The city's leisure department is tendering for ice cream claw vending machines for its pools, rinks and museums. A visitor pays, steers a claw over a freezer full of wrapped ice creams, and takes away the one it lifts out. I reckon on 100 machines a year. They score price, and upkeep by their own caretakers. So we have to build it for about 2,500 euros, and wearing parts should come from catalogues and go in with hand tools.

It stands indoors, in rooms up to 25 °C, in a bay 1.2 m wide, 1.0 m deep and 2.1 m high. Two people roll it in, so no more than 200 kg. There's a 220 V socket, and the whole machine may draw 150 W. It should keep 200 packs at -18 °C; allow half a litre of heap for each. Packs are up to 170 mm long and 80 mm thick. The claw is rated for 250 g and has to get down to the last layer. From pressing the button to the ice cream arriving, 20 seconds at most. People will lean on the controls, so take 300 N down on their front edge. When staff open it to restock, the drives must be dead. It has to pass IEC 60335-2-75.

The city supplies its own payment units, both 12 V. The note acceptor has a 116 x 150 mm face, a body 82 x 108 and 140 deep, and M4 studs at 98 x 126. The card terminal is 70 x 84 mm, with two M4 holes 50 apart, one above the other.

**Design reasoning**

**What the brief asks of the machine**

The load on the claw is small: 250 g, or 2.5 N. The stroke is long, because the claw must clear the freezer's rim and still reach the bottom. Three things set the layout: the 2.1 m height, the 150 W and the 2,500 euros.

**1. Buy the freezer and build round it**

An insulated box with its own refrigeration would need foaming tools and refrigerant work, which 100 a year can't pay for. I take a bought 150 l chest freezer without its lid, rated 55 W. Its compressor step leaves a deep pocket, so a slotted aluminium false floor brings the pocket level with the step. The usable space is 570 x 428 x 504 mm, or 123 l. At half a litre each that is 246 packs.

**2. Hang the claw on a cord**

The fingertips must go from 1,248 mm above the floor to the false floor at 336, a stroke of 912 mm. A one-piece mast with that stroke would stand about 2.5 m high when raised. A telescopic mast would fit, but it adds guides to pay for and maintain. A 2 mm cord on a 36 mm drum needs no height. It swings, which a claw game can accept.

**3. Two crossed axes, steered by eye**

A bridge runs front to back on two 12 mm square steel rails, with 386 mm of travel. A carriage runs across it on two 12 mm stainless rods, with 748 mm. Steppers or encoders would give positions that nobody needs, since the buyer steers. Brushed gearmotors and end switches serve the cost aim better.

- **Rods:** carriage, claw and load weigh about 4 kg, or 20 N a rod. Over 884 mm the sag is 20 x 884³ / (48 x 193,000 x 1,018) = 1.5 mm.
- **Wheels:** acetal with rubber tyres. On the bridge, only the left ones have flanges; the right ones float, which absorbs the welded frame's tolerance.
- **Cross shaft:** it drives both sides of the bridge from one motor, so neither end runs ahead.
- **Keepers:** a flange 1.5 mm under each rail stops the bridge lifting off.

**4. What each drive needs and has**

All three gantry drives use 24 teeth on 42. At 200 rpm that gives 114 rpm, or 191 mm/s on a 32 mm wheel. Masses are estimates, to be weighed.

- **Bridge:** about 8 kg needs 5 N to roll, at 6 % of its weight, and 4 N to accelerate at 0.5 m/s². The motor gives 0.18 x 1.75 x 0.9 / 0.016 = 17.7 N.
- **Carriage:** it needs about 5 N. The driven axle carries 20 N, so at a friction of 0.5 the tyres pass on 10 N. They slip before the motor stalls.
- **Hoist:** claw and load pull 12 N. The winch gives 0.35 x 1.75 x 0.9 / 0.019 = 29 N, and its worm holds the load without a brake.
- **Drum:** the stroke takes 7.6 turns and the drum holds eleven, so three stay on.
- **Lid:** see 6.

**5. A claw that opens when the current stops**

A bought 24 V solenoid draws a plunger up 20 mm. Three links swing the 8 mm stainless fingers inward by 15 degrees, and a spring opens them. A motor and screw would hold harder, but would cost more and add weight to the cord.

At the weakest pull on full power, 24 N less about 7 N for spring and weight leaves 17 N. Each tip moves 55 mm, so it presses with 17 x 20 / (3 x 55) = 2.1 N. At a friction of 0.4, three tips hold 2.5 N, just the rated load. The tips therefore bend inward to hook under the pack.

**6. A lid that gets out of the way**

An open freezer would waste the power budget. A one-piece sliding lid needs twice its own size, 1,380 mm sideways or 1,076 mm to the rear, and the bay has neither. So the lid hinges at the rear and stands upright behind the claw's reach. The claw parks at the rear left, over the chute and beside the lid's path. The lid is driven only while the carriage is home.

The lid is a steel frame with two polycarbonate panes. It needs 2.8 kg x 9.81 x 0.32 m = 8.8 N m, or about 9 with its arms. A 10 rpm worm gearmotor gives 3.5 x 3.5 x 0.9 = 11 N m through a toothed sector. A slip hub set to 4.5 N m lets a hand raise the front edge with (15.8 + 9) / 0.59 = 42 N.

**7. Cabinet, console and chute for 100 a year**

Moulded panels need tools that this volume can't repay. The frame is mostly 25 mm square tube and the doors are 35 x 20 mm tube, sawn and welded. Skins, panels and brackets are laser-cut DC01; most folds have an inside radius of one thickness. Round pieces are turned from bar. The chute is stainless, since frosted packs leave it wet.

The console bolts through the door sheet into two channels. With 300 N on the front edge, 142 mm out, and studs 118 mm apart in height, each upper stud pulls 300 x 142 / 118 / 2 = 181 N.

The chute is 190 mm wide inside and 396 mm long, so it has room for a 170 mm pack either way round. A light barrier confirms the sale.

**8. Power, cables and sensing**

A fused inlet feeds the freezer and two supplies. The 24 V side has its own switch, so the game can be off while the freezer runs. Sixteen cores reach the gantry through a 25-pin plug and a drag chain. Eleven go on through a second chain, and a coiled lead follows the claw. Each door has a switch, the two in series, so opening either one drops the relay that feeds the drives. A probe in the freezer stops sales above -12 °C.

**Making**

- Laser and fold: skins, panels, brackets, gantry plates, chute.
- Saw and weld: frame, doors, lid.
- Turn: wheels, drum, pulleys, claw body and cap; gears are then hobbed.
- Print: port liner, flap, console corners.
- Buy: freezer, motors, solenoid, switches, bushes, tyres, glass, locks, castors, supplies.

**Assembly and service**

1. Weld and coat the frame with its sides; fit castors and feet.
2. Build the doors and drop them on their hinges.
3. Lower in the chute, slide the freezer in from the rear, and screw its runners down from above.
4. Fit the lid's motor and brackets, shim the right one, hang the lid, then add slip hub and pinion.
5. Fit deck, side glass, rear wall and mirror.
6. Build the gantry on the bench and lower it through the open top.
7. Fit roof, electronics tray and rear panels; test earthing, limits and cooling.

Caretakers restock through the upper door. The electronics are behind one screwed rear panel.

**Check against the brief**

- **Bay:** met; 1,050 wide, 850 deep over the console, 1,868 high, in 1,200 x 1,000 x 2,100.
- **Mass:** met on paper at the specified 150 kg. My tally of pieces comes nearer 167 kg of the 200 allowed, so the first machine gets weighed.
- **200 packs:** met, 246.
- **Pack size:** to be tested. The chute has room for 170 mm, and the 124 mm port passes an 80 mm pack endways. At the bridge's rear switch the claw hangs 84 mm in front of the chute's rear wall. Half of 170 is 85 mm, so a long pack held fore and aft could catch the edge there. The controller therefore runs the bridge forward for half a second, about 95 mm, before the claw lets go.
- **Last layer:** met in height. The open fingers bulge past their tips, which stay about 14 mm off the walls, so corner packs may need moving by hand. Will the city's caretakers do that? We still have to ask.
- **250 g:** missed; friction alone has no margin, and the coil drops to half power while it carries. At worst that leaves 12 - 7 = 5 N and a friction hold of 0.7 N, so the tips need a longer hook that carries the pack from below. Its length has to be worked out and tried: it must still slip under a pack on the false floor, and the open claw must still pass over one 80 mm thick.
- **20 s:** met by gearing. Down 4.0, up 4.0, across 3.9, back 2.0, forward over the chute 0.5 and claw 0.6 make 15.0 s, with 5 s spare for slowing under load and the fall down the chute.
- **300 N:** to be tested. The studs' pull is small, but the plates, the hinges and the door's sag are unproven.
- **150 W:** not shown yet; with the lamps dimmed to a sixth, the peak leaves only 6 W. The draw is 55 + 61 / 0.85 = 127 W while carrying (coil 24, lamps 14, payment 9, fan 2, hoist and boards about 12). With the lamps at a third it would be about 160 W for the 0.3 s in which the claw shuts. A sixth saves 14 / 0.85 = 16 W and keeps that peak near 144 W, in a duller cabinet. Full lamps exceed the limit, so we set the dimmer before delivery and lock its knob with lacquer. Hoist, boards and supply losses are estimates, so the draw must be measured while the claw shuts, and the lamps dimmed further if it passes 150 W.
- **-18 °C:** to be tested. The clear lid alone leaks about 0.32 m² x 2.5 x 43 K = 34 W. The walls' leak and the warm air let in at each play must be added, and the total compared with the freezer's cooling power at 25 °C. If that falls short, the lid needs better insulation.
- **Dead drives on restocking:** met through both doors. With a switch on the upper door alone, staff could open the lower one and reach in beside live drives.
- **Payment units:** met; both mount on the lower door. The acceptor's 82 x 108 body has an 84 x 110 mm cut-out, and ends over 30 mm short of the chute. The holes lie at 98 x 126 and 50 mm, and the 12 V converter gives 24 W for their 9 W.
- **IEC 60335-2-75:** to be tested.
- **Catalogue spares:** met for motors and tyres, and for switches, whose spares come with leads soldered on. Bushes are catalogue parts but must be pressed in, so a draw bolt comes with them. Missed for wheels, pulleys and gears, which we make. The gantry's gears and pulleys must become catalogue sizes: we have to choose them from a supplier's list, then work out the shafts and plates round their widths, bores and hubs. For wheels, the lid's pinion and whole lids, whose sector is welded on, will the city take spares from us?
- **2,500 euros:** not costed. The bought freezer, tool-free sheet work and drives without encoders serve it, but suppliers' prices and our own hours must be added up before release.

One more open point: the delivery port's middle is only 246 mm above the floor, which is low for some visitors. The city must tell us what height it needs; a higher port means raising the foot of the chute too.

The model below still lacks the longer hook and the catalogue gears and pulleys. They hold up its release.

design.py (build123d, millimetres) builds the pieces and their assembly, and ends with product, the parts list, where each made piece names the folder of its shop programs. Its other words: bodies: what moves as one, the first standing still; joins: how the copies of a body hold; joints: a tree, each at 0 in the pose drawn; stops: copies that meet at the end of a range; loops: pins that close a linkage; couples: gears, screws, belts and cables; followers: pushed along until they touch; springs: their two ends; cables: drawn only; order: each copy with the way it comes from, and how far; show: about six seconds of the product at work; yearly: how many are made in a year; spec: the ratings, loads, sizes and flows of such a product; drives: what moves each axis; tools: tool points with their payload. Part 1 of 7:

FILE: design.py
"""Ice cream claw vending machine: a gantry crane over a chest freezer, in a welded steel cabinet."""
import math
from functools import cache

from build123d import *


X, Y, Z = Vector(1, 0, 0), Vector(0, 1, 0), Vector(0, 0, 1)
SIDES = (-1, 1)  # left and right, or front and rear
UP, DOWN = (Align.CENTER, Align.CENTER, Align.MIN), (Align.CENTER, Align.CENTER, Align.MAX)
CLEAR = {2: 2.4, 3: 3.4, 4: 4.5, 5: 5.5, 6: 6.6, 8: 9, 2.9: 3.4, 3.5: 4, 4.2: 4.8}  # clearance hole for each screw
PILOT = {2.2: 1.7, 2.9: 2.3, 3.5: 2.7, 4.2: 3.3}  # core hole for each tapping screw
PLAY = 0.2  # end play of what turns
FIT = 0.05  # a running fit, off the shaft
STRETCH = 0.4  # a rubber ring is this much smaller than its seat
LEAD_IN = 0.5  # chamfer on the ends of shafts and at the mouths of their bores

# ---- Frame: welded square tube; x from the middle, y back from the door faces, z up from the floor
TUBE, TUBE_WALL = 25, 1.2
HALF, DEPTH = 498, 703  # outside of the posts
REAR_POST = 50  # deep enough for a cable duct behind the mirror
INNER, BACK = HALF - TUBE, DEPTH - REAR_POST
BASE_Z, FLOOR_Z, SILL_Z, LINTEL_Z, BEAM_Z, TOP_Z = 49, 74, 878, 1570, 1587, 1857  # the base's underside, then tops of rails
SILL_H = 30
SHEET, THIN, LIGHT = 1.0, 0.8, 0.6  # gauges
FLOOR_TOP = FLOOR_Z + SHEET
SPAN_Y = (TUBE + BACK) / 2  # middle of the side rails
PANEL_SCREW_X = (-350, 0, 350)
CASTOR_PLATE, CASTOR_PLATE_T, CASTOR_IN = 150, 4, 83  # castors stand in under the base
LEVELLER_Y, LEVELLER_X = 70, 430  # it rolls on its castors, and stands on feet under the side rails and the rear rail
LEVELLER_BLOCK, LEVELLER = (23, 36, 8), (30, 13, 40)  # a foot's base across and high, and its stud
REAR_PANELS = {"inlet": (BASE_Z, 330), "service": (331, SILL_Z), "upper": (SILL_Z + 1, TOP_Z)}
REAR_LIP, REAR_SCREW_IN = 14, 45
VENT = (60, 5)  # slots
INLET_AT, INLET_EARTH_AT, GAME_SWITCH_AT, FAN_AT = (-380, 170), (-330, 150), (-380, 240), (320, 200)  # x, z
FAN_T, FAN_FLANGE, GUARD_WIRE, GUARD_LIFT = 25, 4, 1.6, 5  # 120 mm fan
ACCESS_D = 12  # a screw and its key go into a tube through this

# ---- Sides: a liner on the frame, and a skin that stands off it
SKIN_T, CHEEK = 1.2, 22
LINER_X = HALF + SHEET
SKIN_X = LINER_X + CHEEK
SIDE_Z = (30, 1864)
WAVE = [(-15, SIDE_Z[1]), (-70, SIDE_Z[1], 40), (0, 1510, 400), (0, 1010, 250), (-35, 865, 150), (-16, 735, 400), (-22, SIDE_Z[0], 30), (20, SIDE_Z[0])]  # y, z, radius
EDGE_STRIP_T, EDGE_LIGHT_T = 2, 4
WINDOW_Y, WINDOW_Z, WINDOW_CUT = (95, 680), (884, 1559), (91, 111)  # the right window is the left one mirrored, lower corners and all
SIGN_OPENING = [(675, 1830), (94, 1830), (56, 1775), (121, 1595), (640, 1595)]
SIGN_SCREW, SIGN_WASHER = (664, 1815), (15, 5.3, 1.2)
LOWER_OPENING = [(686, 64), (686, 845), (195, 845), (82, 640, 200), (82, 64)]
SEAM_Z, SEAM_GAP, SEAM_SCREW = 1448, 1, (24, 1456)
NEON, ACRYLIC = 8, 3
NEON_HOLE_D, NEON_HOLES = 7, [(-9, 1700), (32, 1765), (54, 886)]  # the lamps' leads pass the liner here
GLASS, GLASS_HOLE, GLASS_SLEEVE = 4, 10, (6, 3.7)  # a nylon sleeve keeps each screw off the glass and limits its squeeze
SETTING_BLOCK, SETTING_Y, SETTING_X = (40, 4, 2), (200, 510), 250  # each pane stands on two rubber blocks
SIDE_GLASS_Y, SIDE_GLASS_Z = (62, BACK - 2), (SILL_Z + SETTING_BLOCK[2], BEAM_Z - TUBE - 1)
STRIP_T, STRIP_H, TOP_STRIP_H, TAPE_T = 1.5, 35, 26, 1
STRIP_STACK = 2 * TAPE_T + STRIP_T  # a tape on each face of a pane, and the strip over it
TAPE = (TAPE_T, GLASS_HOLE)
STRIP_SCREW_Y = (88, 622)
MIRROR_T, MIRROR_HALF, MIRROR_Z, MIRROR_SCREW_X = 3, 470, (SILL_Z + THIN + SETTING_BLOCK[2], 1525), 450
LEDGE_Y, LEDGE_LIP, ARM_SLOT = 592, 16, (11, 643)  # the white deck behind the lid: its lip drips in front of the electronics; slots for the lid's arms
LINER_SCREW_Z = (960, 1400, 1780)
SIDE_DECK_X, SIDE_DECK_SCREW_Y = 448, (120, 520)  # screws
TRIM_W, TRIM_T = 22, 2
JUNCTION_X, JUNCTION_Z, JUNCTION_D = (-468, -298), (1398, 1585), 32
DSUB_SCREWS, DSUB_CUT, DSUB_SHELL, DSUB_HOOD, JACK_H = 47, (43, 11.5), (38.4, 8), (55, 16, 17), 4.8  # D-sub 25 of IEC 60807-3
HARNESS_GROMMET = (32, 25)  # the harness's board plug goes through it
LED_W, LED_T = 10, 2.5

# ---- Header
HEADER_Z, HEADER_RAIL_T = (1590, 1832), 10
REFLECTOR_HALF, HEADER_LED_Z = 455, (1660, 1765)

# ---- Doors
DOOR_HALF, DOOR_W, DOOR_T = 470, 35, 20
UPPER_DOOR, LOWER_DOOR = (881, 1542), (77, 845)
DOOR_OPEN = {"upper": 149, "lower": 135}
HINGE_D, HINGE_L, HINGE_PIN, HINGE_LIFT, HINGE_RING = 16, 100, 9, 36, 1.5
HINGE_AT = ((DOOR_HALF + INNER) / 2, -7.3)
HINGE_IN = 90  # from each door's top and bottom
LOCK_X, LOCK_Z = -456, {"upper": (1111, 1314), "lower": (384, 633)}
LOCK_D, LOCK_FLAT, LOCK_L, LOCK_HEAD, LOCK_PLUG, LOCK_CAM = 19, 16, 25, 23, 13, 40  # cam lock 19 x 25
LOCK_SQUARE, LOCK_HOLE = 5, (LOCK_D + 0.4, LOCK_FLAT + 0.2, 4.5)  # the cam's drive; the hole in which the barrel's flats can't turn
KEY_EYE, KEY_RING, KEY_WIRE = 23, 20, 1.4
DOOR_GLASS_LAP, DOOR_GLASS_IN, DOOR_STRIP_H, DOOR_SCREW_X = 8, 4, 22, (-380, 0, 380)  # behind the frame
DOOR_STOP, DOOR_STOP_X, DOOR_PAD = (47, 25), -458, (16, TUBE - DOOR_T)  # lugs behind the left post, and their rubber pads
BRACE = (30, 15)  # two channels behind the lower door's sheet carry the console
PANEL_Y = 4  # the lower door's sheet lies this far back
PORT_AT, PORT_D, PORT_DEPTH, PORT_FLANGE, PORT_STUD_R = (-357, 246), 124, 19, 148, 82
FLAP_D, FLAP_T, FLAP_PIN_Z, FLAP_KNUCKLE, FLAP_OPEN = 134, 2, 76, 60, 103  # hinge
ACCEPTOR_AT, ACCEPTOR_FACE, ACCEPTOR_BODY, ACCEPTOR_STUDS = (-360, 641), (116, 150), (82, 108, 140), (98, 126)  # body and studs
READER_AT, READER, READER_SCREWS = (-358, 760), (70, 84, 28), 50

# ---- Console: measured from the middle of its top rear edge
CONSOLE_AT = (44, PANEL_Y, 741)
CONSOLE_HALF, CONSOLE_D, CONSOLE_H, CONSOLE_R, CONSOLE_T = 238, 142, 155, 26, 1.2
CONSOLE_LAND, CONSOLE_SKIRT, CONSOLE_LIP, CONSOLE_SEAM = 3, 34, 20, 0.6
CONSOLE_PLATE_T, CONSOLE_OPENING = 2, (408, 83, -68)
CONSOLE_WINDOW = (148, 42, 10, -68)  # wide, high, x, z
CONSOLE_STUDS, CONSOLE_SCREW_X = (380, 118), 150
STICK_AT, STICK_BOLTS, STICK_PIVOT, STICK_TILT, STICK_BALL, STICK_H = (-108, -68), (84, 62), 14, 10, 40, 44
STICK_PLATE, CUP_HEAD, CUP_NECK, CUP_BOLT_L = (97, 75, 1.6), (13.5, 3), 5.4, 12  # M5 cup-head bolts with a square neck
BUTTON_AT, BUTTON_D, BUTTON_HOLE, BUTTON_STROKE = (166, -68), 76, 24, 3
DISPLAY_AT, DISPLAY, DISPLAY_STUDS = (51, -66), (88, 26), 102
SPEAKER_AT, SPEAKER_D, SPEAKER_HOLES = (40, -62), 66, 53

# ---- Freezer, lid and chute
FREEZER_X, FREEZER_Y, RIM_Z = (-255, 425), (30, 568), 840
FREEZER_WALL, FREEZER_FOOT, FREEZER_RIM = 55, 15, 24
FOOT_X, FOOT_Y = (-215, 295), (70, 528)
COMPRESSOR_ROOM = (175, 200)  # wide, high
RUNNER, RUNNER_Y, RUNNER_SCREW_Y, SUNK_HEAD = (30, 6), (50, 640), (590, 628), 2.24 * 6  # the freezer slides in on two runners, which are screwed down from above
FREEZER_Z = FLOOR_TOP + RUNNER[1]
FALSE_FLOOR_T, FALSE_FLOOR_GAP = 1.5, (3, 6)  # holds the stock level with the compressor's step, in reach of the claw
DRAIN_AT, PROBE = (-150, 460), (6, 90)  # the temperature probe stands in the drain
LID_AXIS, LID_OPEN, LID_PAD, LID_PAD_X = (620, 841), 90, (18, 9), 300  # open, the lid leans on the mirror, behind all that the claw can reach
LID_OVER, LID_TUBE, LID_WALL, LID_PANE_T, LID_PANE_IN = 5, (30, 15), 1.0, 1.5, 21
GASKET, GASKET_SQUEEZE = (12, 6), 2  # wide, and high with the lid shut
LID_X = (FREEZER_X[0] - LID_OVER, FREEZER_X[1] + LID_OVER)
ARM_T, ARM_L, ARM_HUB = 5, 242, 20
TAIL_ANGLE, TAIL_L, TAIL_W, TAIL_SWITCH = 48, 47, 10, 34
BRACKET_T, BRACKET_SCREW_Z, BRACKET_SET = 3, (720, 760, 800), 2  # slots set the hinge up or down to the freezer's rim
SHIM, SHIMS, LID_FLOAT = (20, 104, 1), 3, 1  # none to six shims set the right bracket to the welded lid, whose right pin floats in its bush
LID_MODULE, SECTOR_TEETH, LID_PINION_TEETH, LID_PINION_W = 1.5, 98, 28, 6
MESH_ANGLE, SECTOR_SPARE = 94, 7
LIMITER_D, LIMITER_SEAT, LIMITER_THREAD, LIMITER_FLANGE, LIMITER_L = 30, 21, 20, 9, 31  # it slips at 40 N on the lid's edge, so a hand can work the lid
STAY_SPACER, STAY_SCREWS = (8, 35), 58  # the stay carries the limiter's outer end
CHUTE_X, CHUTE_Y, CUP_Y, CUP_Z, CHUTE_RIM = (-472, -280), (190, 586), 40, (110, 330), 3
SLIDE_KNEE_Z, BAFFLE_KNEE_Z, CUP_LIP_Z, CUP_LIP = 420, 440, 172, 10  # the lips are folded away from the hand
CHUTE_TAB = (170, 20)
CHUTE_FLARE = (11, 43)  # the right wall leans out over the gap to the freezer, so that a long pack tips in
EDGE_TRIM = (5, 9, 2)  # on the edges beside the cup: wide, deep, and in front of the edge
BARRIER_Y, BARRIER_Z, BARRIER, BARRIER_SCREWS = 460, 620, (244, 16, 10), 228  # its beams lie under the parked claw

# ---- Electronics tray
TRAY_Y, TRAY_Z = 600, (380, 640)
BOARD, BOARD_T, BOARD_R, BOARD_HOLES, BOARD_AT, STANDOFF_L = (170, 110), 1.6, 3, (160, 100), (-90, 530), 10
SUPPLY, SUPPLY_HOLES, SUPPLY_TERMINALS, SUPPLIES = (129, 97, 30), (105, 77), 7, {24: (330, 575), 12: (330, 450)}
MAINS_STRIP_AT, LIGHT_STRIP_AT, EARTH_AT, TILT_AT, DIMMER_AT = (130, 440), (130, 560), (30, 405), (-220, 420), (40, 510)
EARTH_BAR, EARTH_WAYS, EARTH_SCREWS = (84, 9, 9), 7, 72
DIMMER, DIMMER_SCREWS = (60, 36, 22), 68
FUSES_AT = [(-63, 22), (-49, 22)]  # each holder has a fixing hole
BOARD_POSTS = [(-19, 50), (-3, -44)]  # more standoffs, where the plugs are pushed on
CONNECTORS = {"24 V": (-77, 26), "gantry": (10, 48), "lid motor": (58, 47), "door switch": (-76, 39), "lid switches": (-32, 48),
              "console": (-30, -48), "payment": (16, -48), "barrier": (46, -48), "tilt": (62, -48), "probe": (76, -28)}  # on the board
STRIP_POLES, STRIP_PITCH, STRIP_SCREWS = 12, 8, 80
LUG_T, TOOTHED_T, CLIP_LIFT = 0.8, 0.5, 5  # ring terminal, its washer, and a cable over the face that its clip sticks to

# ---- Bought drive parts
BUSH_BORE, BUSH_D, BUSH_L, BUSH_FLANGE, BUSH_FLANGE_T = BUSH = 8, 12, 8, 16, 2  # sintered bush 8 x 12 x 8, sold 0.04 over its reamed seat and drawn to size
SPUR_D, SPUR_BOX, SPUR_CAN, SPUR_OFF, SPUR_RING = 37, 22, (34.5, 30.8), 7, 31  # 37 mm gear motor
SPUR_SHAFT, SPUR_OUT, SPUR_BOSS = 6, 21, (12, 6)
WORM_BOX, WORM_END, WORM_CAN, WORM_HOLES = (58, 40, 33), 18, (31.5, 52), (48, 30)  # 58 x 40 worm gear motor
WORM_SHAFT, WORM_FLAT, WORM_OUT, WORM_BOSS, FLAT_L = 8, 7, 15, 13, 12
SWITCH, SWITCH_HOLES, SWITCH_HINGE = (19.8, 10.2, 6.4), 9.5, (-8.6, 7.6)  # subminiature lever switch 20 x 10
SWITCH_PRESSED, SWITCH_TURN, SWITCH_STROKE = 8.7, 9.1, 10.5  # lever over the holes when worked; degrees to there and in all
SWITCH_SET = 1  # each switch is set in slots, this far either way
ROLLER_AT, ROLLER_D, ROLLER_REST, ROLLER_DWELL = (14.5, 3.3), 4.8, 20, 2.5  # a roller lever, from its hinge; degrees short of its end: it switches at 5
STRIKER_D, STRIKER_L, STRIKER_NOSE, STRIKER_SET = 12, 50, (2, 10), 3  # a roller runs up the nose, which stops its motor 10 mm before the buffers
STRIKER_LEFT = 32  # from a roller to its striker's foot, with the buffers touching

# ---- Gantry: measured from the cord, at the height of the bridge rods
PARK = (-374, 502)
Y_ENDS = (122, 508)  # parked, the bridge has run out on its rear switch
X_TRAVEL, HOIST = -2 * PARK[0], 912  # down to the freezer's false floor
PLATE_T, ROD_D, RAIL, RAIL_SPACER = 2, 12, 12, 12
ROD_Z = 1632
RAIL_TOP = BEAM_Z + RAIL_SPACER + RAIL
RAIL_Y = (36, 646)
AXLE_D = BUSH_BORE - FIT
WHEEL_D, WHEEL_RIM, WHEEL_FLANGE, WHEEL_GROOVE, HUB_D, WHEEL_HUB = 32, 40, 3, 13, 16, 9
PLAIN_RIM = 30  # the bridge's right wheels have no flanges, and float on their rail
WHEEL_L = WHEEL_HUB + 2 * WHEEL_FLANGE + WHEEL_GROOVE
WHEEL_MID = WHEEL_HUB + WHEEL_FLANGE + WHEEL_GROOVE / 2
TYRE_T, TYRE_GIVE = 2, 0.1  # the gantry's weight flattens each tyre this much
CROSS_PIN = 3
MODULE, PINION_TEETH, COG_TEETH, BACKLASH = 1, 24, 42, 0.08
CENTRES = MODULE * (PINION_TEETH + COG_TEETH) / 2
PINION_W, PINION_HUB, WINCH_PINION_W, WINCH_PINION_HUB, COG_W, COG_HUB = 8, 7, 6, 6, 10, 8
COG_L = COG_W + COG_HUB
CAR_HALF, CAR_IN, ROD_BUFFER = 64, 62, (30, 4)  # half length; the plates' inner faces
END_X = -PARK[0] + CAR_HALF + ROD_BUFFER[1]
END_Y, END_TOP = (-92, 130), 108
DRIVE_Y, IDLE_Y, Y_AXLE_Z = 88, -70, RAIL_TOP + WHEEL_D / 2 - ROD_Z
Y_COG_X = END_X + PLATE_T + BUSH_FLANGE_T + PLAY
Y_WHEEL_X = Y_COG_X + COG_L
RAIL_X = Y_WHEEL_X + WHEEL_MID
KEEPER_Y, KEEPER_GAP, RAIL_BUFFER_D = (-66, 114), 1.5, 20  # the flange under the rail
KEEPER_Z = RAIL_TOP - RAIL - KEEPER_GAP - PLATE_T - ROD_Z
RAIL_BOLT_Y = (Y_ENDS[0] + KEEPER_Y[0] - RAIL_BUFFER_D / 2, Y_ENDS[1] + KEEPER_Y[1] + RAIL_BUFFER_D / 2)
Y_SWITCH_Z, CABLE_TRAY_Y, CABLE_TRAY_Z, CABLE_TRAY_H = 100, (15, 45), 100, 14
X_WHEEL_Y = CAR_IN - BUSH_FLANGE_T - PLAY
ROD_Y = X_WHEEL_Y - WHEEL_MID
X_AXLE_X, X_AXLE_Z = 38, (ROD_D + WHEEL_D) / 2
AXLE_END = CAR_IN + BUSH_L - BUSH_FLANGE_T
GEAR_Y = -AXLE_END - PLAY  # where the teeth of the carriage's gears begin
TIE_D, TIE_L, TIE_Z, SPIGOT_D, SPIGOT_L = 10, 2 * CAR_IN, -12.5, 6, PLATE_T - PLAY  # the spigots line up the two plates
CAR_PLATE_HALF, CAR_Z, CAR_FLOOR_Z, CAR_FLOOR_T = (63, 64.5), (-114, 90), -100, 1.5  # half a plate's width inside the cover, and outside it
CHAIN, CHAIN_R, CHAIN_END_L, CHAIN_SCREWS = (17, 15), 28, 30, 12  # drag chain: wide and high, its bend, its end pieces
CHAIN_TRAY_W, CHAIN_TRAY_Z, CHAIN_ARM_Y, CHAIN_ARM_SCREW_Z = 24, 1700, -20, (90, 101)
MAST_W, MAST_Z, MAST_CLIP_Z = 24, CABLE_TRAY_Z + THIN + 2 * CHAIN_R, 130  # carries the moving end of the carriage's chain
CHAIN_ARM_Z = CHAIN_TRAY_Z + THIN + 2 * CHAIN_R - ROD_Z
HARNESS_X, HARNESS_Z = -280, 1728
CAR_SCREW, CAR_SCREW_Z = 40, -108.5
COVER_FRONT, COVER_TOP, COVER_RIGHT, COVER_SCREW_Y = -89, -19, 18, (-40, 10)  # its right leg ends short, which leaves room for the punch
CORD_D, DRUM_D, DRUM_W, DRUM_RIM, DRUM_FLANGE, DRUM_AT, DRUM_Y = 2, 36, 22, 46, 3, (30, -75), 2
CORD_PER_DEGREE = math.pi * (DRUM_D + CORD_D) / 360
WINCH_X = 42
WINCH_Z = DRUM_AT[1] + math.sqrt(CENTRES**2 - (WINCH_X - DRUM_AT[0]) ** 2)
PULLEY_D, PULLEY_RIM, PULLEY_W, PULLEY_BORE, PULLEY_Z = 16, 22, 8, 6, 62
PULLEY_R = (PULLEY_D + CORD_D) / 2
PULLEY_X = (DRUM_AT[0] + (DRUM_D + CORD_D) / 2 - PULLEY_R, PULLEY_R)  # the fixed one, and the one on the arm
PULLEY_PLATE_Y, PULLEY_POSTS = 6, [(-4, 40), (22, 82)]
PULLEY_POST_L = CAR_IN - PULLEY_PLATE_Y - PLATE_T
ARM_PIVOT_X, ARM_TAIL_X, ARM_W, ARM_LIFT, ARM_SPRING_X, ARM_SPRING_Z = -14, -48, 10, 8, -36, 34
ARM_SPRING, HOOK_HOLE = (0.5, 5, 20, 18), 2.2  # wire, outside, coils, free length; the holes for its hooks
X_SWITCH_Z, SLACK_SWITCH_X = 79, -37
GUIDE_D, GUIDE_BORE, GUIDE_HEAD, GUIDE_CLIP = 10, 5, (34, 3), (8, 16, 1)  # the raised claw lifts the guide tube against its spring, and the head lets go of the top switch
GUIDE_BRACKET, GUIDE_LIFT, GUIDE_STROKE = (-10, -54), 5, 10  # x of the switch, z of the head's seat; the lift when the winch has run out, and in all
GUIDE_SPRING, GUIDE_SPRING_L = (0.8, 12.5, 7, 36), 23.5
CONSOLE_STRIP_AT = (140, -60)
LEAD_HOLE, CAR_STRIP_Z, BRIDGE_STRIP_AT = (-50, -20), -45, (5, 70)
CLAW_Z = -117  # the top of the claw's cap

# ---- Claw: measured from the top of its cap
CAP_D, CAP_H, CAP_TOP, CAP_SCREW_Z = 54, 16, 7, -11
CAP_KNOT, CORD_HOLE, LEAD_ENTRY_D = (16, 2.5), 2.5, 6  # the room for the knot, and the wall over it; holes for cord and lead
BODY_D, BODY_BORE, BODY_Z, BODY_FLOOR = 40, 36, -81, 8
CORE_D, STEM_D, POLE_T, POLE_L, GRIP = 18, 16, 6, 10, 20
POLE_CONE, POLE_GAP = (16.5, 7, 16), 1  # a cone in the plunger's socket keeps the pull up over the whole stroke: base, tip, length
POLE_WASHER, FLOOR_WASHER_T, STEM_GAP = (7, 3.2, 0.5), 1, 0.25  # plastic and air, so that the plunger sticks neither to the pole nor to the body
COIL_NECK, LEAD_ENTRY_Z = (21, 11), -20.5  # the lead is joined to the coil in the room round its neck
COLLAR_D, COLLAR_T, FORK_W, FORK_SLOT = 50, 8, 16, 8.4
PIVOT, FINGER_D, FINGER_WALL = (30, -65), 8, 1
FINGER_ANGLES = (60, 180, 300)
FINGER_TOP, FINGER_L, FINGER_LEAN, FINGER_R, FINGER_BEND, FINGER_END = 6, 128, 23, 70, 41, 35
TIP_L, TIP_WALL = 16, 0.8
LINK_AT, LINK_T, LINK_W, LINK_BOW, PIN_D = 80, 2, 4.5, 21, 3
FINGER_HOLE = PIN_D + 0.1
SPIDER_R, SPIDER_Z, SPIDER_T, SPIDER_HUB = 13, -121, 8, 16
CLAW_SPRING = (1, 20.5, 6, 38.5)  # wire, outside, coils, free length
LEAD_D, LEAD_COIL, LEAD_PITCH, LEAD_DROP, LEAD_UP = 4, 8.5, 4.2, -120, (-19, -33)
LEAD_SOCKET, LEAD_PLUG = (8, 10, 2), (10, 20)  # M8 connector: thread, flange across and thick; the plug


# ======================================================================================
# Shapes that many pieces share
def facing(at, way, across=None):
    """A place at a point, with its z along way and its x along across."""
    return Plane(at, x_dir=across, z_dir=way).location


def within(place, spots):
    """The spots as seen from the piece that stands at place."""
    return [place.inverse() * spot for spot in spots]


def polar(radius, degrees):
    return Vector(radius * math.cos(math.radians(degrees)), radius * math.sin(math.radians(degrees)))


def rounded_line(points, closed=False):
    """Lines through (a, b) points, with an arc at each point that has a radius as its third value."""
    spots, runs = [Vector(*p[:2]) for p in points], []
    for k, (spot, point) in enumerate(zip(spots, points)):
        if len(point) < 3:
            runs.append([spot])
            continue
        back, on = (spots[k - 1] - spot).normalized(), (spots[(k + 1) % len(spots)] - spot).normalized()
        half = math.radians(back.get_angle(on)) / 2
        reach, sag = point[2] / math.tan(half), point[2] / math.sin(half) - point[2]
        runs.append([spot + back * reach, spot + (back + on).normalized() * sag, spot + on * reach])
    edges = []
    for k, run in enumerate(runs):
        if len(run) == 3:
            edges.append(Edge.make_three_point_arc(*run))
        following = runs[(k + 1) % len(runs)][0]
        if (closed or k + 1 < len(runs)) and (following - run[-1]).length > 1e-6:
            edges.append(Edge.make_line(run[-1], following))
    return edges


def outline(points, plane=Plane.XY):
    """A sketch inside the points."""
    with BuildSketch(plane) as sketch:
        make_face(rounded_line(points, closed=True))
    return sketch.sketch


def rectangle(across, up, radius=None):
    """The corners of a rectangle from two ranges."""
    return [(a, b, radius) if radius else (a, b) for a, b in ((across[0], up[0]), (across[1], up[0]), (across[1], up[1]), (across[0], up[1]))]


def shifted(points, distance, closed=True):
    """The line that runs at a distance to the left of the points: inside, where they go anticlockwise."""
    spots, out = [Vector(*p[:2]) for p in points], []
    for k, spot in enumerate(spots):
        before = (spot - spots[k - 1]).normalized() if closed or k else None
        after = (spots[(k + 1) % len(spots)] - spot).normalized() if closed or k + 1 < len(spots) else before
        before = before or after
        moved = spot + (Z.cross(before) + Z.cross(after)) * (distance / (1 + before.dot(after)))
        out.append((moved.X, moved.Y, *(radius - math.copysign(1, before.cross(after).Z) * distance for radius in points[k][2:])))
    return out


def bent(points, thickness, plane=Plane.XY):
    """The section of a sheet that lies to the left of the points. Bends have an inside radius of one thickness, unless a point gives its own."""
    line = list(points)
    for k in range(1, len(line) - 1):
        if len(line[k]) == 2:
            a, b, c = (Vector(*p[:2]) for p in line[k - 1:k + 2])
            line[k] = (*line[k], 2 * thickness if (b - a).cross(c - b).Z > 0 else thickness)
    return outline(line + shifted(line, thickness, closed=False)[::-1], plane)


def turned(profile):
    """A round piece about z from its half section, as (radius, z) points."""
    with BuildPart() as piece:
        revolve(outline(profile, Plane.XZ), Axis.Z)
    return piece.part


def sleeve(outside, bore, length, edge=0.3):
    """The half section of a plain sleeve with broken edges."""
    return [(bore / 2, 0), (outside / 2 - edge, 0), (outside / 2, edge), (outside / 2, length - edge), (outside / 2 - edge, length), (bore / 2, length)]


def box_tube(size, wall=TUBE_WALL):
    """A length of square tube that fills size (x, y, z), about its middle."""
    along = size.index(max(size))
    plane = (Plane.YZ, Plane.ZX, Plane.XY)[along]
    wide, high = size[(along + 1) % 3], size[(along + 2) % 3]
    with BuildPart() as tube:
        with BuildSketch(plane):
            RectangleRounded(wide, high, 2 * wall)
            RectangleRounded(wide - 2 * wall, high - 2 * wall, wall, mode=Mode.SUBTRACT)
        extrude(amount=size[along] / 2, both=True)
    return tube.part


def block(xs, ys, zs):
    """A box from three ranges."""
    return Solid.make_box(xs[1] - xs[0], ys[1] - ys[0], zs[1] - zs[0], Plane((xs[0], ys[0], zs[0])))


def gear_outline(module, teeth, plane=Plane.XY):
    """Involute teeth of 20 degrees, the first one along x."""
    pitch = module * teeth / 2
    base, tip, root = pitch * math.cos(math.radians(20)), pitch + module, pitch - 1.25 * module
    involute = lambda radius: math.tan(angle := math.acos(min(base / radius, 1))) - angle
    half = lambda radius: math.degrees((math.pi * module / 2 - BACKLASH * module) / (2 * pitch) + involute(pitch) - involute(radius))
    flank = (max(base, root), pitch, tip)
    with BuildSketch(plane) as wheel:
        with BuildLine():
            for k in range(teeth):
                middle = 360 * k / teeth
                for side in SIDES:
                    ThreePointArc(*[polar(radius, middle + side * half(radius)) for radius in flank])
                    if base > root:
                        Line(polar(root, middle + side * half(root)), polar(base, middle + side * half(base)))
                ThreePointArc(polar(tip, middle - half(tip)), polar(tip, middle), polar(tip, middle + half(tip)))
                Line(polar(root, middle + half(root)), polar(root, middle + 360 / teeth - half(root)))
        make_face()
    return wheel.sketch


def middle(ends):
    return (ends[0] + ends[1]) / 2


def length(ends):
    return ends[1] - ends[0]


def about(centre, size):
    """The range of a size about its centre."""
    return (centre - size / 2, centre + size / 2)


def grid(wide, high):
    return [(a * wide / 2, b * high / 2) for a in SIDES for b in SIDES]


# ======================================================================================
# Where things stand. A screw's place is the middle of its seat, with z out of its head.
POST_L = TOP_Z - BASE_Z
FRONT_POSTS = [Pos(side * (HALF - TUBE / 2), TUBE / 2, middle((BASE_Z, TOP_Z))) for side in SIDES]
REAR_POSTS = [Pos(side * (HALF - TUBE / 2), BACK + REAR_POST / 2, middle((BASE_Z, TOP_Z))) for side in SIDES]
LINTEL = Pos(0, TUBE / 2, LINTEL_Z - TUBE / 2)
TOP_RAILS = [Pos(0, y, TOP_Z - TUBE / 2) for y in (TUBE / 2, DEPTH - TUBE / 2)]
SIDE_SILLS = [Pos(side * (HALF - TUBE / 2), SPAN_Y, SILL_Z - SILL_H / 2) for side in SIDES]
RAIL_BEAMS = [Pos(side * (HALF - TUBE / 2), SPAN_Y, BEAM_Z - TUBE / 2) for side in SIDES]
FLOOR_BEAMS = [Pos(x, SPAN_Y, FLOOR_Z - TUBE / 2) for x in FOOT_X]
LID_PINION_OUT = BRACKET_T + LIMITER_FLANGE  # from the lid motor's face
LID_GAP = LIMITER_FLANGE + (LID_PINION_W - ARM_T) / 2  # from the left bracket to the sector
BRACKET_X = (LID_X[0] - ARM_T - LID_GAP, LID_X[1] + ARM_T + LID_FLOAT + BUSH_FLANGE_T)  # the lid brackets' inner faces
STUD_X = (BRACKET_X[0] - BRACKET_T, BRACKET_X[1] + BRACKET_T + SHIMS * SHIM[2])  # the rear studs' inner faces
STUD_Y, STUD_Z = BACK + TUBE / 2, (FLOOR_TOP, SILL_Z - SILL_H)
REAR_STUDS = [Pos(x + side * TUBE / 2, STUD_Y, middle(STUD_Z)) for side, x in zip(SIDES, STUD_X)]
CASTOR_PLATES = [Location((x, y, FLOOR_Z - CASTOR_PLATE_T), (0, 0, turn)) for x, y, turn in ((-INNER, TUBE, 0), (INNER, TUBE, 90), (INNER, BACK, 180), (-INNER, BACK, 270))]
CASTOR_HOLES = grid(48, 48)
CASTORS = [Location((plate * Pos(CASTOR_IN, CASTOR_IN)).position, (0, 0, 90 * math.copysign(1, plate.position.Y - SPAN_Y))) for plate in CASTOR_PLATES]
CASTOR_SCREWS = [castor * facing((x, y, -2), -Z) for castor in CASTORS for x, y in CASTOR_HOLES]
CASTOR_NUTS = [castor * Pos(x, y, CASTOR_PLATE_T + SHEET) for castor in CASTORS for x, y in CASTOR_HOLES]
LEVELLER_BLOCKS = [Pos(side * x, y, BASE_Z - LEVELLER_BLOCK[2]) for x, y in ((HALF - TUBE / 2, LEVELLER_Y), (LEVELLER_X, BACK + REAR_POST / 2)) for side in SIDES]
FREEZER_BOLTS = [facing((x, y, FLOOR_TOP), -Z) for x in FOOT_X for y in FOOT_Y]
RUNNER_SCREWS = [Pos(x, y, FREEZER_Z) for x in FOOT_X for y in RUNNER_SCREW_Y]
ROOF_SCREWS = [Pos(x, rail.position.Y, TOP_Z + LIGHT) for rail in TOP_RAILS for x in PANEL_SCREW_X]
REFLECTOR_SCREWS = [facing((x, TUBE + LIGHT, z - TUBE / 2), Y) for z in (LINTEL_Z, TOP_Z) for x in PANEL_SCREW_X]
REAR_T = {"inlet": SHEET, "service": LIGHT, "upper": LIGHT}
REAR_SCREWS = {name: [facing((side * (HALF - TUBE / 2), DEPTH + REAR_T[name], z), Y) for side in SIDES
    for z in (zs[0] + REAR_SCREW_IN, middle(zs), zs[1] - REAR_SCREW_IN)] for name, zs in REAR_PANELS.items()}
REAR_SCREWS["upper"] += [facing((x, DEPTH + LIGHT, TOP_Z - TUBE / 2), Y) for x in PANEL_SCREW_X]
LINER_SCREWS = [facing((side * (INNER - THIN), BACK + 14, z), X * -side) for side in SIDES for z in LINER_SCREW_Z]
DECK_SCREWS = [Pos(HALF - TUBE / 2 - 2, y, SILL_Z + THIN) for y in SIDE_DECK_SCREW_Y]
CHUTE_SCREWS = [Pos(middle(CHUTE_X) + side * 60, LEDGE_Y + 34, SILL_Z + THIN) for side in SIDES]
SEAM_SCREWS = [facing((side * (SKIN_X + SKIN_T), *SEAM_SCREW), X * side) for side in SIDES]
SIGN_SCREWS = [facing((side * (LINER_X + ACRYLIC + SIGN_WASHER[2]), *SIGN_SCREW), X * side) for side in SIDES]
STRIP_Z = (SIDE_GLASS_Z[0] + STRIP_H / 2, SIDE_GLASS_Z[1] - TOP_STRIP_H / 2)
SIDE_GLASS_SCREWS = [facing((side * (HALF - GLASS - STRIP_STACK), y, z), X * -side) for side in SIDES for y in STRIP_SCREW_Y for z in STRIP_Z]
MIRROR_STRIP_Z = (MIRROR_Z[0] + STRIP_H / 2, MIRROR_Z[1] - STRIP_H / 2)
MIRROR_SCREWS = [facing((side * MIRROR_SCREW_X, BACK - MIRROR_T - STRIP_STACK, z), -Y) for side in SIDES for z in MIRROR_STRIP_Z]
JUNCTION_SCREWS = [facing((middle(JUNCTION_X) + side * 60, BACK - THIN, JUNCTION_Z[1] - 9), -Y) for side in SIDES]
HARNESS_HOLE = (middle(JUNCTION_X), 1544)  # x, z in the rear liner
COUPLER = Pos(JUNCTION_X[0] + 30, BACK - JUNCTION_D + 15, JUNCTION_Z[0])
JACK_SCREWS = [COUPLER * facing((side * DSUB_SCREWS / 2, 0, 0), -Z) for side in SIDES]
INLET = facing((INLET_AT[0], DEPTH + SHEET, INLET_AT[1]), Y, -X)
GAME_SWITCH = facing((GAME_SWITCH_AT[0], DEPTH + SHEET, GAME_SWITCH_AT[1]), Y, -X)
FAN = facing((FAN_AT[0], DEPTH, FAN_AT[1]), -Y, X)
FAN_HOLES = grid(105, 105)  # 120 mm fan
FAN_SCREWS = [FAN * facing((x, y, -SHEET), -Z) for x, y in FAN_HOLES] + [FAN * Pos(x, y, FAN_T + GUARD_WIRE) for x, y in FAN_HOLES]
FAN_NUTS = [FAN * facing((x, y, z), way) for z, way in ((FAN_FLANGE, Z), (FAN_T - FAN_FLANGE, -Z)) for x, y in FAN_HOLES]
INLET_EARTH = facing((INLET_EARTH_AT[0], DEPTH + SHEET, INLET_EARTH_AT[1]), -Y)
NEON_GROMMETS = [facing((side * HALF, y, z), X * -side) for side in SIDES for y, z in NEON_HOLES]

DOORS = {"upper": UPPER_DOOR, "lower": LOWER_DOOR}
STILES = {name: [Pos(side * (DOOR_HALF - DOOR_W / 2), DOOR_T / 2, middle(zs)) for side in SIDES] for name, zs in DOORS.items()}
DOOR_RAILS = {name: [Pos(0, DOOR_T / 2, z) for z in (zs[0] + DOOR_W / 2, zs[1] - DOOR_W / 2)] for name, zs in DOORS.items()}
HINGES = [Pos(*HINGE_AT, z) for zs in DOORS.values() for z in (zs[0] + HINGE_IN, zs[1] - HINGE_IN)]
DOOR_STOPS = [facing((DOOR_STOP_X, TUBE, hinge.position.Z), Y, X) for hinge in HINGES]
LOCKS = [facing((LOCK_X, 0, z), -Y, -X) for name in DOORS for z in LOCK_Z[name]]
CAM_SCREWS = [lock * facing((0, 0, -LOCK_L - PLAY - 2), -Z) for lock in LOCKS]
KEY_RINGS = [lock * Pos(0, KEY_RING / 2 + 1.75, KEY_EYE) for lock in LOCKS]
SPARE_KEYS = [ring * Pos(0, KEY_RING / 2 + 1.75, 0) * Rot(90, 0, 0) * Pos(0, 0, -KEY_EYE) for ring in KEY_RINGS]
DOOR_GLASS_SCREWS = [facing((x, DOOR_T + GLASS + STRIP_STACK, rail.position.Z), Y) for rail in DOOR_RAILS["upper"] for x in DOOR_SCREW_X]
PANEL_BACK = PANEL_Y + SHEET
PORT = facing((PORT_AT[0], PANEL_BACK, PORT_AT[1]), Y, -X)
PORT_STUDS = [polar(PORT_STUD_R, angle) for angle in (45, 135, 225, 315)]
FLAP_PIN = (FLAP_PIN_Z, PORT_DEPTH - 1)  # in the liner: up, and back from the panel
ACCEPTOR = facing((ACCEPTOR_AT[0], PANEL_Y, ACCEPTOR_AT[1]), -Y, X)
CARD_READER = facing((READER_AT[0], PANEL_Y, READER_AT[1]), -Y, X)
CARD_READER_SCREWS = [CARD_READER * facing((0, side * READER_SCREWS / 2, -SHEET), -Z) for side in SIDES]
DOOR_EARTH = facing((340, PANEL_Y, 500), Y)
DOOR_CLIPS = [facing((HALF - TUBE / 2, TUBE, 680), Y, X), facing((385, PANEL_BACK, 450), Y, Z)]  # either side of the lower door's hinge
BRACES = [Pos(CONSOLE_AT[0] + side * CONSOLE_STUDS[0] / 2, PANEL_BACK, middle(LOWER_DOOR)) for side in SIDES]
CONSOLE = Pos(CONSOLE_AT)
WELD_STUDS = [*[facing((REAR_STUDS[0].position.X, BACK + TUBE, z), Y) for z in (250, 290)], facing((HALF - TUBE / 2, TUBE, 1000), Y),
              facing((DOOR_HALF - 13, DOOR_T, 960), Y), CONSOLE * Pos(205, -40, SHEET - CONSOLE_H)]  # earths of the frame, the upper door's strap and the console's bottom
SERVICE_EARTH = facing((-60, DEPTH + LIGHT, 360), Y)  # the sheet is too thin for a stud, and takes a screw
PLATE_TOP, PLATE_UNDER = -CONSOLE_T, -CONSOLE_T - CONSOLE_PLATE_T
CONSOLE_STUD_PLACES = [facing((x, -CONSOLE_PLATE_T, z - CONSOLE_H / 2), Y) for x, z in grid(*CONSOLE_STUDS)]
CONTROL_STUDS = [facing((DISPLAY_AT[0] + side * DISPLAY_STUDS / 2, DISPLAY_AT[1], PLATE_TOP), -Z) for side in SIDES]
STICK_BOLT_PLACES = [Pos(STICK_AT[0] + x, STICK_AT[1] + y, PLATE_TOP) for x, y in grid(*STICK_BOLTS)]
CONSOLE_SCREWS = [facing((side * CONSOLE_SCREW_X, y, -CONSOLE_H), -Z) for y in (-CONSOLE_D + 13, -12) for side in SIDES]
SPEAKER = Pos(*SPEAKER_AT, SHEET - CONSOLE_H)
SPEAKER_SCREWS = [SPEAKER * facing((x, y, -SHEET), -Z) for x, y in grid(SPEAKER_HOLES, SPEAKER_HOLES)]
CONSOLE_HOLE = (CONSOLE_AT[0] + 120, CONSOLE_AT[2] - 90)  # x, z of the harness in the door

FREEZER = Pos(middle(FREEZER_X), middle(FREEZER_Y), FREEZER_Z)
DRAIN = Pos(*DRAIN_AT, FREEZER_Z + FREEZER_FOOT)
LID_Z = (RIM_Z + GASKET[1], RIM_Z + GASKET[1] + LID_TUBE[1])  # its frame
LID = Pos(middle(LID_X), middle(FREEZER_Y), middle(LID_Z))
LID_SIZE = (length(LID_X), length(FREEZER_Y))
LID_PIVOTS = [facing((x + side * ARM_T, *LID_AXIS), X * side) for side, x in zip(SIDES, LID_X)]
BRACKET_SCREWS = [facing((x, STUD_Y, z), X * -side) for side, x in zip(SIDES, BRACKET_X) for z in BRACKET_SCREW_Z]
LID_CENTRES = LID_MODULE * (SECTOR_TEETH + LID_PINION_TEETH) / 2


def behind(radius, degrees):
    """From the lid's axis, turned down from straight back."""
    return Vector(0, *tuple(polar(radius, -degrees))[:2])


LID_MOTOR = facing(Vector(STUD_X[0], *LID_AXIS) + behind(LID_CENTRES, MESH_ANGLE), X, Z)
LID_PINION_TURN = 90 - MESH_ANGLE + 180 / LID_PINION_TEETH  # a gap faces the sector
WORM_SCREWS = [(WORM_END - WORM_BOX[0] / 2 + x, y) for x, y in grid(*WORM_HOLES)]
SPUR_SCREWS = [polar(SPUR_RING / 2, angle) - Y * SPUR_OFF for angle in (30, 150, 270)]
STAY_Z = BRACKET_T + STAY_SPACER[1]  # from the lid motor's face
STAY_HOLES = [(0, side * STAY_SCREWS / 2) for side in SIDES]
BARRIERS = [facing((x, BARRIER_Y, BARRIER_Z), X * side, Y) for side, x in zip(SIDES, CHUTE_X)]
BARRIER_NUTS = [bar * Pos(side * BARRIER_SCREWS / 2, 0, 3) for bar in BARRIERS for side in SIDES]
BARRIER_SCREW_PLACES = [place * facing((0, 0, -3 - THIN), -Z) for place in BARRIER_NUTS]  # only their round heads stand in the chute


def on_tray(at):
    return facing((at[0], TRAY_Y + SHEET, at[1]), Y, -X)


TRAY_SCREWS = [facing((x - side * SHEET, STUD_Y, z), X * -side) for side, x in zip(SIDES, STUD_X) for z in (TRAY_Z[0] + 25, TRAY_Z[1] - 25)]
STANDOFFS = [on_tray(BOARD_AT) * Pos(x, y, -SHEET) for x, y in grid(*BOARD_HOLES) + BOARD_POSTS]
SUPPLY_SCREWS = [on_tray(at) * facing((x, y, -SHEET), -Z) for at in SUPPLIES.values() for x, y in grid(*SUPPLY_HOLES)]
EARTH_BAR_SCREWS = [on_tray(EARTH_AT) * facing((side * EARTH_SCREWS / 2, 0, -SHEET), -Z) for side in SIDES]
DIMMER_SCREW_PLACES = [on_tray(DIMMER_AT) * Pos(side * DIMMER_SCREWS / 2, 0, 2) for side in SIDES]

BRIDGE = Pos(0, PARK[1], ROD_Z)
CARRIAGE = Pos(*PARK, ROD_Z)
CLAW = CARRIAGE * Pos(0, 0, CLAW_Z)
RAILS = [Pos(side * RAIL_X, middle(RAIL_Y), RAIL_TOP - RAIL / 2) for side in SIDES]
RAIL_FEET = [Pos(side * RAIL_X, y, BEAM_Z) for side in SIDES for y in RAIL_BOLT_Y]
RAIL_BOLTS = [foot * facing((0, 0, -TUBE_WALL), -Z) for foot in RAIL_FEET]
ROD_SCREWS = [facing((side * (END_X + PLATE_T), y * ROD_Y, 0), X * side) for side in SIDES for y in SIDES]
STUD_SCREWS = [facing((side * END_X, IDLE_Y, Y_AXLE_Z), X * -side) for side in SIDES]
CABLE_TRAY_SCREWS = [facing((side * (END_X - THIN), middle(CABLE_TRAY_Y) + y * 7, CABLE_TRAY_Z - 12), X * -side) for side in SIDES for y in SIDES]
Y_MOTOR = facing((-END_X, DRIVE_Y, Y_AXLE_Z + CENTRES), -X, Y)
X_MOTOR = facing((-X_AXLE_X, -CAR_IN, X_AXLE_Z + CENTRES), -Y, -X)
SPUR_MOTORS = [BRIDGE * Y_MOTOR, CARRIAGE * X_MOTOR]
WINCH_MOTOR = facing((WINCH_X, -CAR_IN, WINCH_Z), -Y, X)
WINCH_LINE = Vector(WINCH_X - DRUM_AT[0], 0, WINCH_Z - DRUM_AT[1]).normalized()  # from the drum to its pinion
WINCH_PINION_TURN = 180 + X.get_angle(WINCH_LINE) + 180 / PINION_TEETH  # a gap faces the cog
CAR_AXLES = [(-X_AXLE_X, X_AXLE_Z), (X_AXLE_X, X_AXLE_Z), DRUM_AT]
TIES = [(side * (CAR_HALF - TIE_D / 2), TIE_Z) for side in SIDES]
TIE_SCREWS = [facing((x, side * (CAR_IN + PLATE_T), z), Y * side) for side in SIDES for x, z in TIES]
POST_SCREWS = [facing((x, y, z), Y * side) for side, y in zip(SIDES, (PULLEY_PLATE_Y, CAR_IN + PLATE_T)) for x, z in PULLEY_POSTS]
CAR_FLOOR_SCREWS = [facing((x * CAR_SCREW, side * (CAR_IN + PLATE_T), CAR_SCREW_Z), Y * side) for side in SIDES for x in SIDES]
COVER_SCREWS = [facing((side * CAR_HALF, y, CAR_SCREW_Z), X * side) for side in SIDES for y in COVER_SCREW_Y]
TOP_BRACKET_SCREWS = [Pos(GUIDE_BRACKET[0] - 13, side * 7, CAR_FLOOR_Z + CAR_FLOOR_T) for side in SIDES]
ARM_Y = PULLEY_PLATE_Y - PLAY / 2 - PLATE_T  # the slack arm's front face
PULLEY_PINS = [facing((x, y, PULLEY_Z), -Y) for x, y in zip(PULLEY_X, (PULLEY_PLATE_Y, ARM_Y))]
ARM_PIN = facing((ARM_PIVOT_X, PULLEY_PLATE_Y, PULLEY_Z), -Y)
ARM_SPRING_L = PULLEY_Z + ARM_W / 2 - PLATE_T - ARM_SPRING_Z
TERMINAL_STRIPS = [on_tray(MAINS_STRIP_AT), on_tray(LIGHT_STRIP_AT), BRIDGE * facing((-END_X - PLATE_T, *BRIDGE_STRIP_AT), -X, Y),
    CARRIAGE * facing((0, CAR_IN, CAR_STRIP_Z), -Y, X),
                   CONSOLE * Pos(*CONSOLE_STRIP_AT, SHEET - CONSOLE_H)]
TERMINAL_SCREWS = [strip * Pos(side * STRIP_SCREWS / 2, 0, 6.4) for strip in TERMINAL_STRIPS for side in SIDES]
SHEET_SCREWS, PLATE_SCREWS, TERMINAL_NUTS = TERMINAL_SCREWS[:4], TERMINAL_SCREWS[4:8], TERMINAL_SCREWS[8:]  # tapping screws in the tray, M2 in the gantry's plates, nuts in the console
PLATE_SCREWS += [place * facing((0, 0, -6.4 - SHEET), -Z) for place in TERMINAL_NUTS]
GANTRY_CLIPS = [facing((HARNESS_X, BACK, 1680), -Y, X), CARRIAGE * facing((0, CAR_IN, MAST_CLIP_Z), -Y, X)]
CHAIN_X = TUBE / 2 - HALF
CHAIN_TRAY = Location((CHAIN_X, SPAN_Y, CHAIN_TRAY_Z), (0, 0, 90))
CHAIN_TRAY_SCREWS = [CHAIN_TRAY * facing((side * ((BACK - TUBE) / 2 - THIN), y * 5.5, -12), X * -side) for side in SIDES for y in SIDES]
CHAIN_ARM_SCREWS = [facing((PLATE_T - END_X, CHAIN_ARM_Y, z), X) for z in CHAIN_ARM_SCREW_Z]
CHAIN_ENDS = [facing((CHAIN_X, middle(Y_ENDS) + CHAIN_ARM_Y, CHAIN_TRAY_Z + THIN), Z, -Y), BRIDGE * facing((CHAIN_X, CHAIN_ARM_Y, CHAIN_ARM_Z), Z, -Y),
              BRIDGE * Pos(0, middle(CABLE_TRAY_Y), CABLE_TRAY_Z + THIN),
              CARRIAGE * Pos(0, middle(CABLE_TRAY_Y), MAST_Z)]  # each chain leaves along x, and is anchored at the middle of its travel
CHAIN_END_SCREWS = [end * Pos(side * CHAIN_SCREWS / 2, 0, 2) for end in CHAIN_ENDS for side in SIDES]
TILT_SCREWS = [on_tray(TILT_AT) * Pos(side * 14, 0, 2) for side in SIDES]


def switch_place(at, out, press):
    """A switch that lies on a plate whose face looks out, with its lever toward press."""
    return facing(at, out, press.cross(out))

def lid_switch(angle, side):
    across = behind(1, angle + 90) * side
    return switch_place(Vector(BRACKET_X[1], *LID_AXIS) + behind(TAIL_SWITCH, angle) + across * (TAIL_W / 2 + SWITCH_PRESSED), -X, -across)


DOOR_LUG_X = -460
LOWER_LUG_X, LOWER_LUG_Z = -270, SILL_Z - SILL_H + TUBE  # between chute and freezer; it hangs under the sill as the other does under the lintel
ROLLER = Vector(*SWITCH_HINGE) + Vector(*ROLLER_AT).rotate(Axis.Z, ROLLER_DWELL)  # on its striker, from the middle of the switch's holes
STRIKER_RISE, SWITCH_BACK = ROLLER.Y + (ROLLER_D + STRIKER_D) / 2, STRIKER_LEFT - ROLLER.X
STRIKERS = [facing((-END_X - PLATE_T - SWITCH[2] / 2, y, ROD_Z + Y_SWITCH_Z + STRIKER_RISE), Y * -side) for side, y in zip(SIDES, (TUBE + LIGHT, BACK))]
STRIKERS += [BRIDGE * facing((side * END_X, CAR_IN - SWITCH[2] / 2, X_SWITCH_Z + STRIKER_RISE), X * -side) for side in SIDES]
STRIKER_SCREWS = [place * facing((0, 0, -wall), -Z) for place, wall in zip(STRIKERS, (LIGHT, THIN, PLATE_T, PLATE_T))]
ROLLER_SWITCHES, TURNED_OVER = ("front", "rear", "home", "far"), ("front", "far")  # each meets its striker hinge first
SWITCHES = {  # place, the body that carries it, what presses it, and whether it is pressed as drawn
    "front": (BRIDGE * switch_place((-END_X - PLATE_T, TUBE + LIGHT - Y_ENDS[0] + SWITCH_BACK, Y_SWITCH_Z), -X, Z), "bridge", "Striker-1", False),
    "rear": (BRIDGE * switch_place((-END_X - PLATE_T, BACK - Y_ENDS[1] - SWITCH_BACK, Y_SWITCH_Z), -X, Z), "bridge", "Striker-2", True),
    "home": (CARRIAGE * switch_place((-END_X - PARK[0] + SWITCH_BACK, CAR_IN, X_SWITCH_Z), -Y, Z), "carriage", "Striker-3", True),
    "far": (CARRIAGE * switch_place((END_X + PARK[0] - SWITCH_BACK, CAR_IN, X_SWITCH_Z), -Y, Z), "carriage", "Striker-4", False),
    "top": (CARRIAGE * switch_place((GUIDE_BRACKET[0], 0, GUIDE_BRACKET[1] - SWITCH_PRESSED), -X, Z), "carriage", "Guide tube-1", False),
    "slack": (CARRIAGE * switch_place((SLACK_SWITCH_X, PULLEY_PLATE_Y, PULLEY_Z + ARM_W / 2 + SWITCH_PRESSED), -Y, -Z), "carriage", "Slack arm-1", True),
    "shut": (lid_switch(TAIL_ANGLE, -1), "cabinet", "Lid arm-1", True),
    "open": (lid_switch(TAIL_ANGLE + LID_OPEN, 1), "cabinet", "Lid arm-1", False),
    "door": (switch_place((DOOR_LUG_X, DOOR_T + SWITCH_PRESSED, LINTEL_Z - 47), X, -Y), "cabinet", "Upper lock stile-1", True),
    "lower door": (switch_place((LOWER_LUG_X, DOOR_T + SWITCH_PRESSED, LOWER_LUG_Z - 47), X, -Y), "cabinet", "Lower door rail-2", True),
}
SWITCH_SCREWS = {name: [place * Pos(side * SWITCH_HOLES / 2, 0, SWITCH[2]) for side in SIDES] for name, (place, *_) in SWITCHES.items()}
SWITCH_WALL = {"top": CAR_FLOOR_T, "shut": BRACKET_T, "open": BRACKET_T}  # the others lie on plates
SWITCH_NUTS = {name: [place * facing((0, 0, -SWITCH[2] - SWITCH_WALL.get(name, PLATE_T)), -Z) for place in places] for name, places in SWITCH_SCREWS.items()}
SWITCH_CASES = {name: place * (Pos(0, 0, SWITCH[2]) * Rot(0, 180, 0) if name in TURNED_OVER else Pos()) for name, (place, *_) in SWITCHES.items()}
LEVER_TURNS = {name: (ROLLER_REST - ROLLER_DWELL, ROLLER_REST) if name in ROLLER_SWITCHES else (SWITCH_TURN, SWITCH_STROKE) for name in SWITCHES}  # pressed, and in all
LEVERS = {name: SWITCH_CASES[name] * Pos(*SWITCH_HINGE, SWITCH[2] / 2) * Rot(0, 0, -LEVER_TURNS[name][0] * pressed) for name, (*_, pressed) in SWITCHES.items()}


def switch_slots(place, *names):
    """The slots in which these switches are set, as seen from the piece that stands at place."""
    with BuildPart() as slots:
        with BuildSketch(*[Plane(spot) for name in names for spot in within(place, SWITCH_NUTS[name])]):
            SlotCenterToCenter(2 * SWITCH_SET, CLEAR[2], rotation=90)
        extrude(amount=-BRACKET_T)
    return slots.part


ARMS = [CLAW * Rot(0, 0, angle) for angle in FINGER_ANGLES]  # each finger's plane, x outward
FINGER_WAY = Vector(math.sin(math.radians(FINGER_LEAN)), 0, -math.cos(math.radians(FINGER_LEAN)))
FINGER_KNEE = FINGER_WAY * FINGER_L
FINGER_CENTRE = FINGER_KNEE + FINGER_WAY.rotate(Axis.Y, 90) * FINGER_R
TIP_WAY = FINGER_WAY.rotate(Axis.Y, FINGER_BEND)
FINGER_TIP = FINGER_CENTRE + (FINGER_KNEE - FINGER_CENTRE).rotate(Axis.Y, FINGER_BEND) + TIP_WAY * FINGER_END
FINGER_PIVOT, SPIDER_PIN = Vector(PIVOT[0], 0, PIVOT[1]), Vector(SPIDER_R, 0, SPIDER_Z)
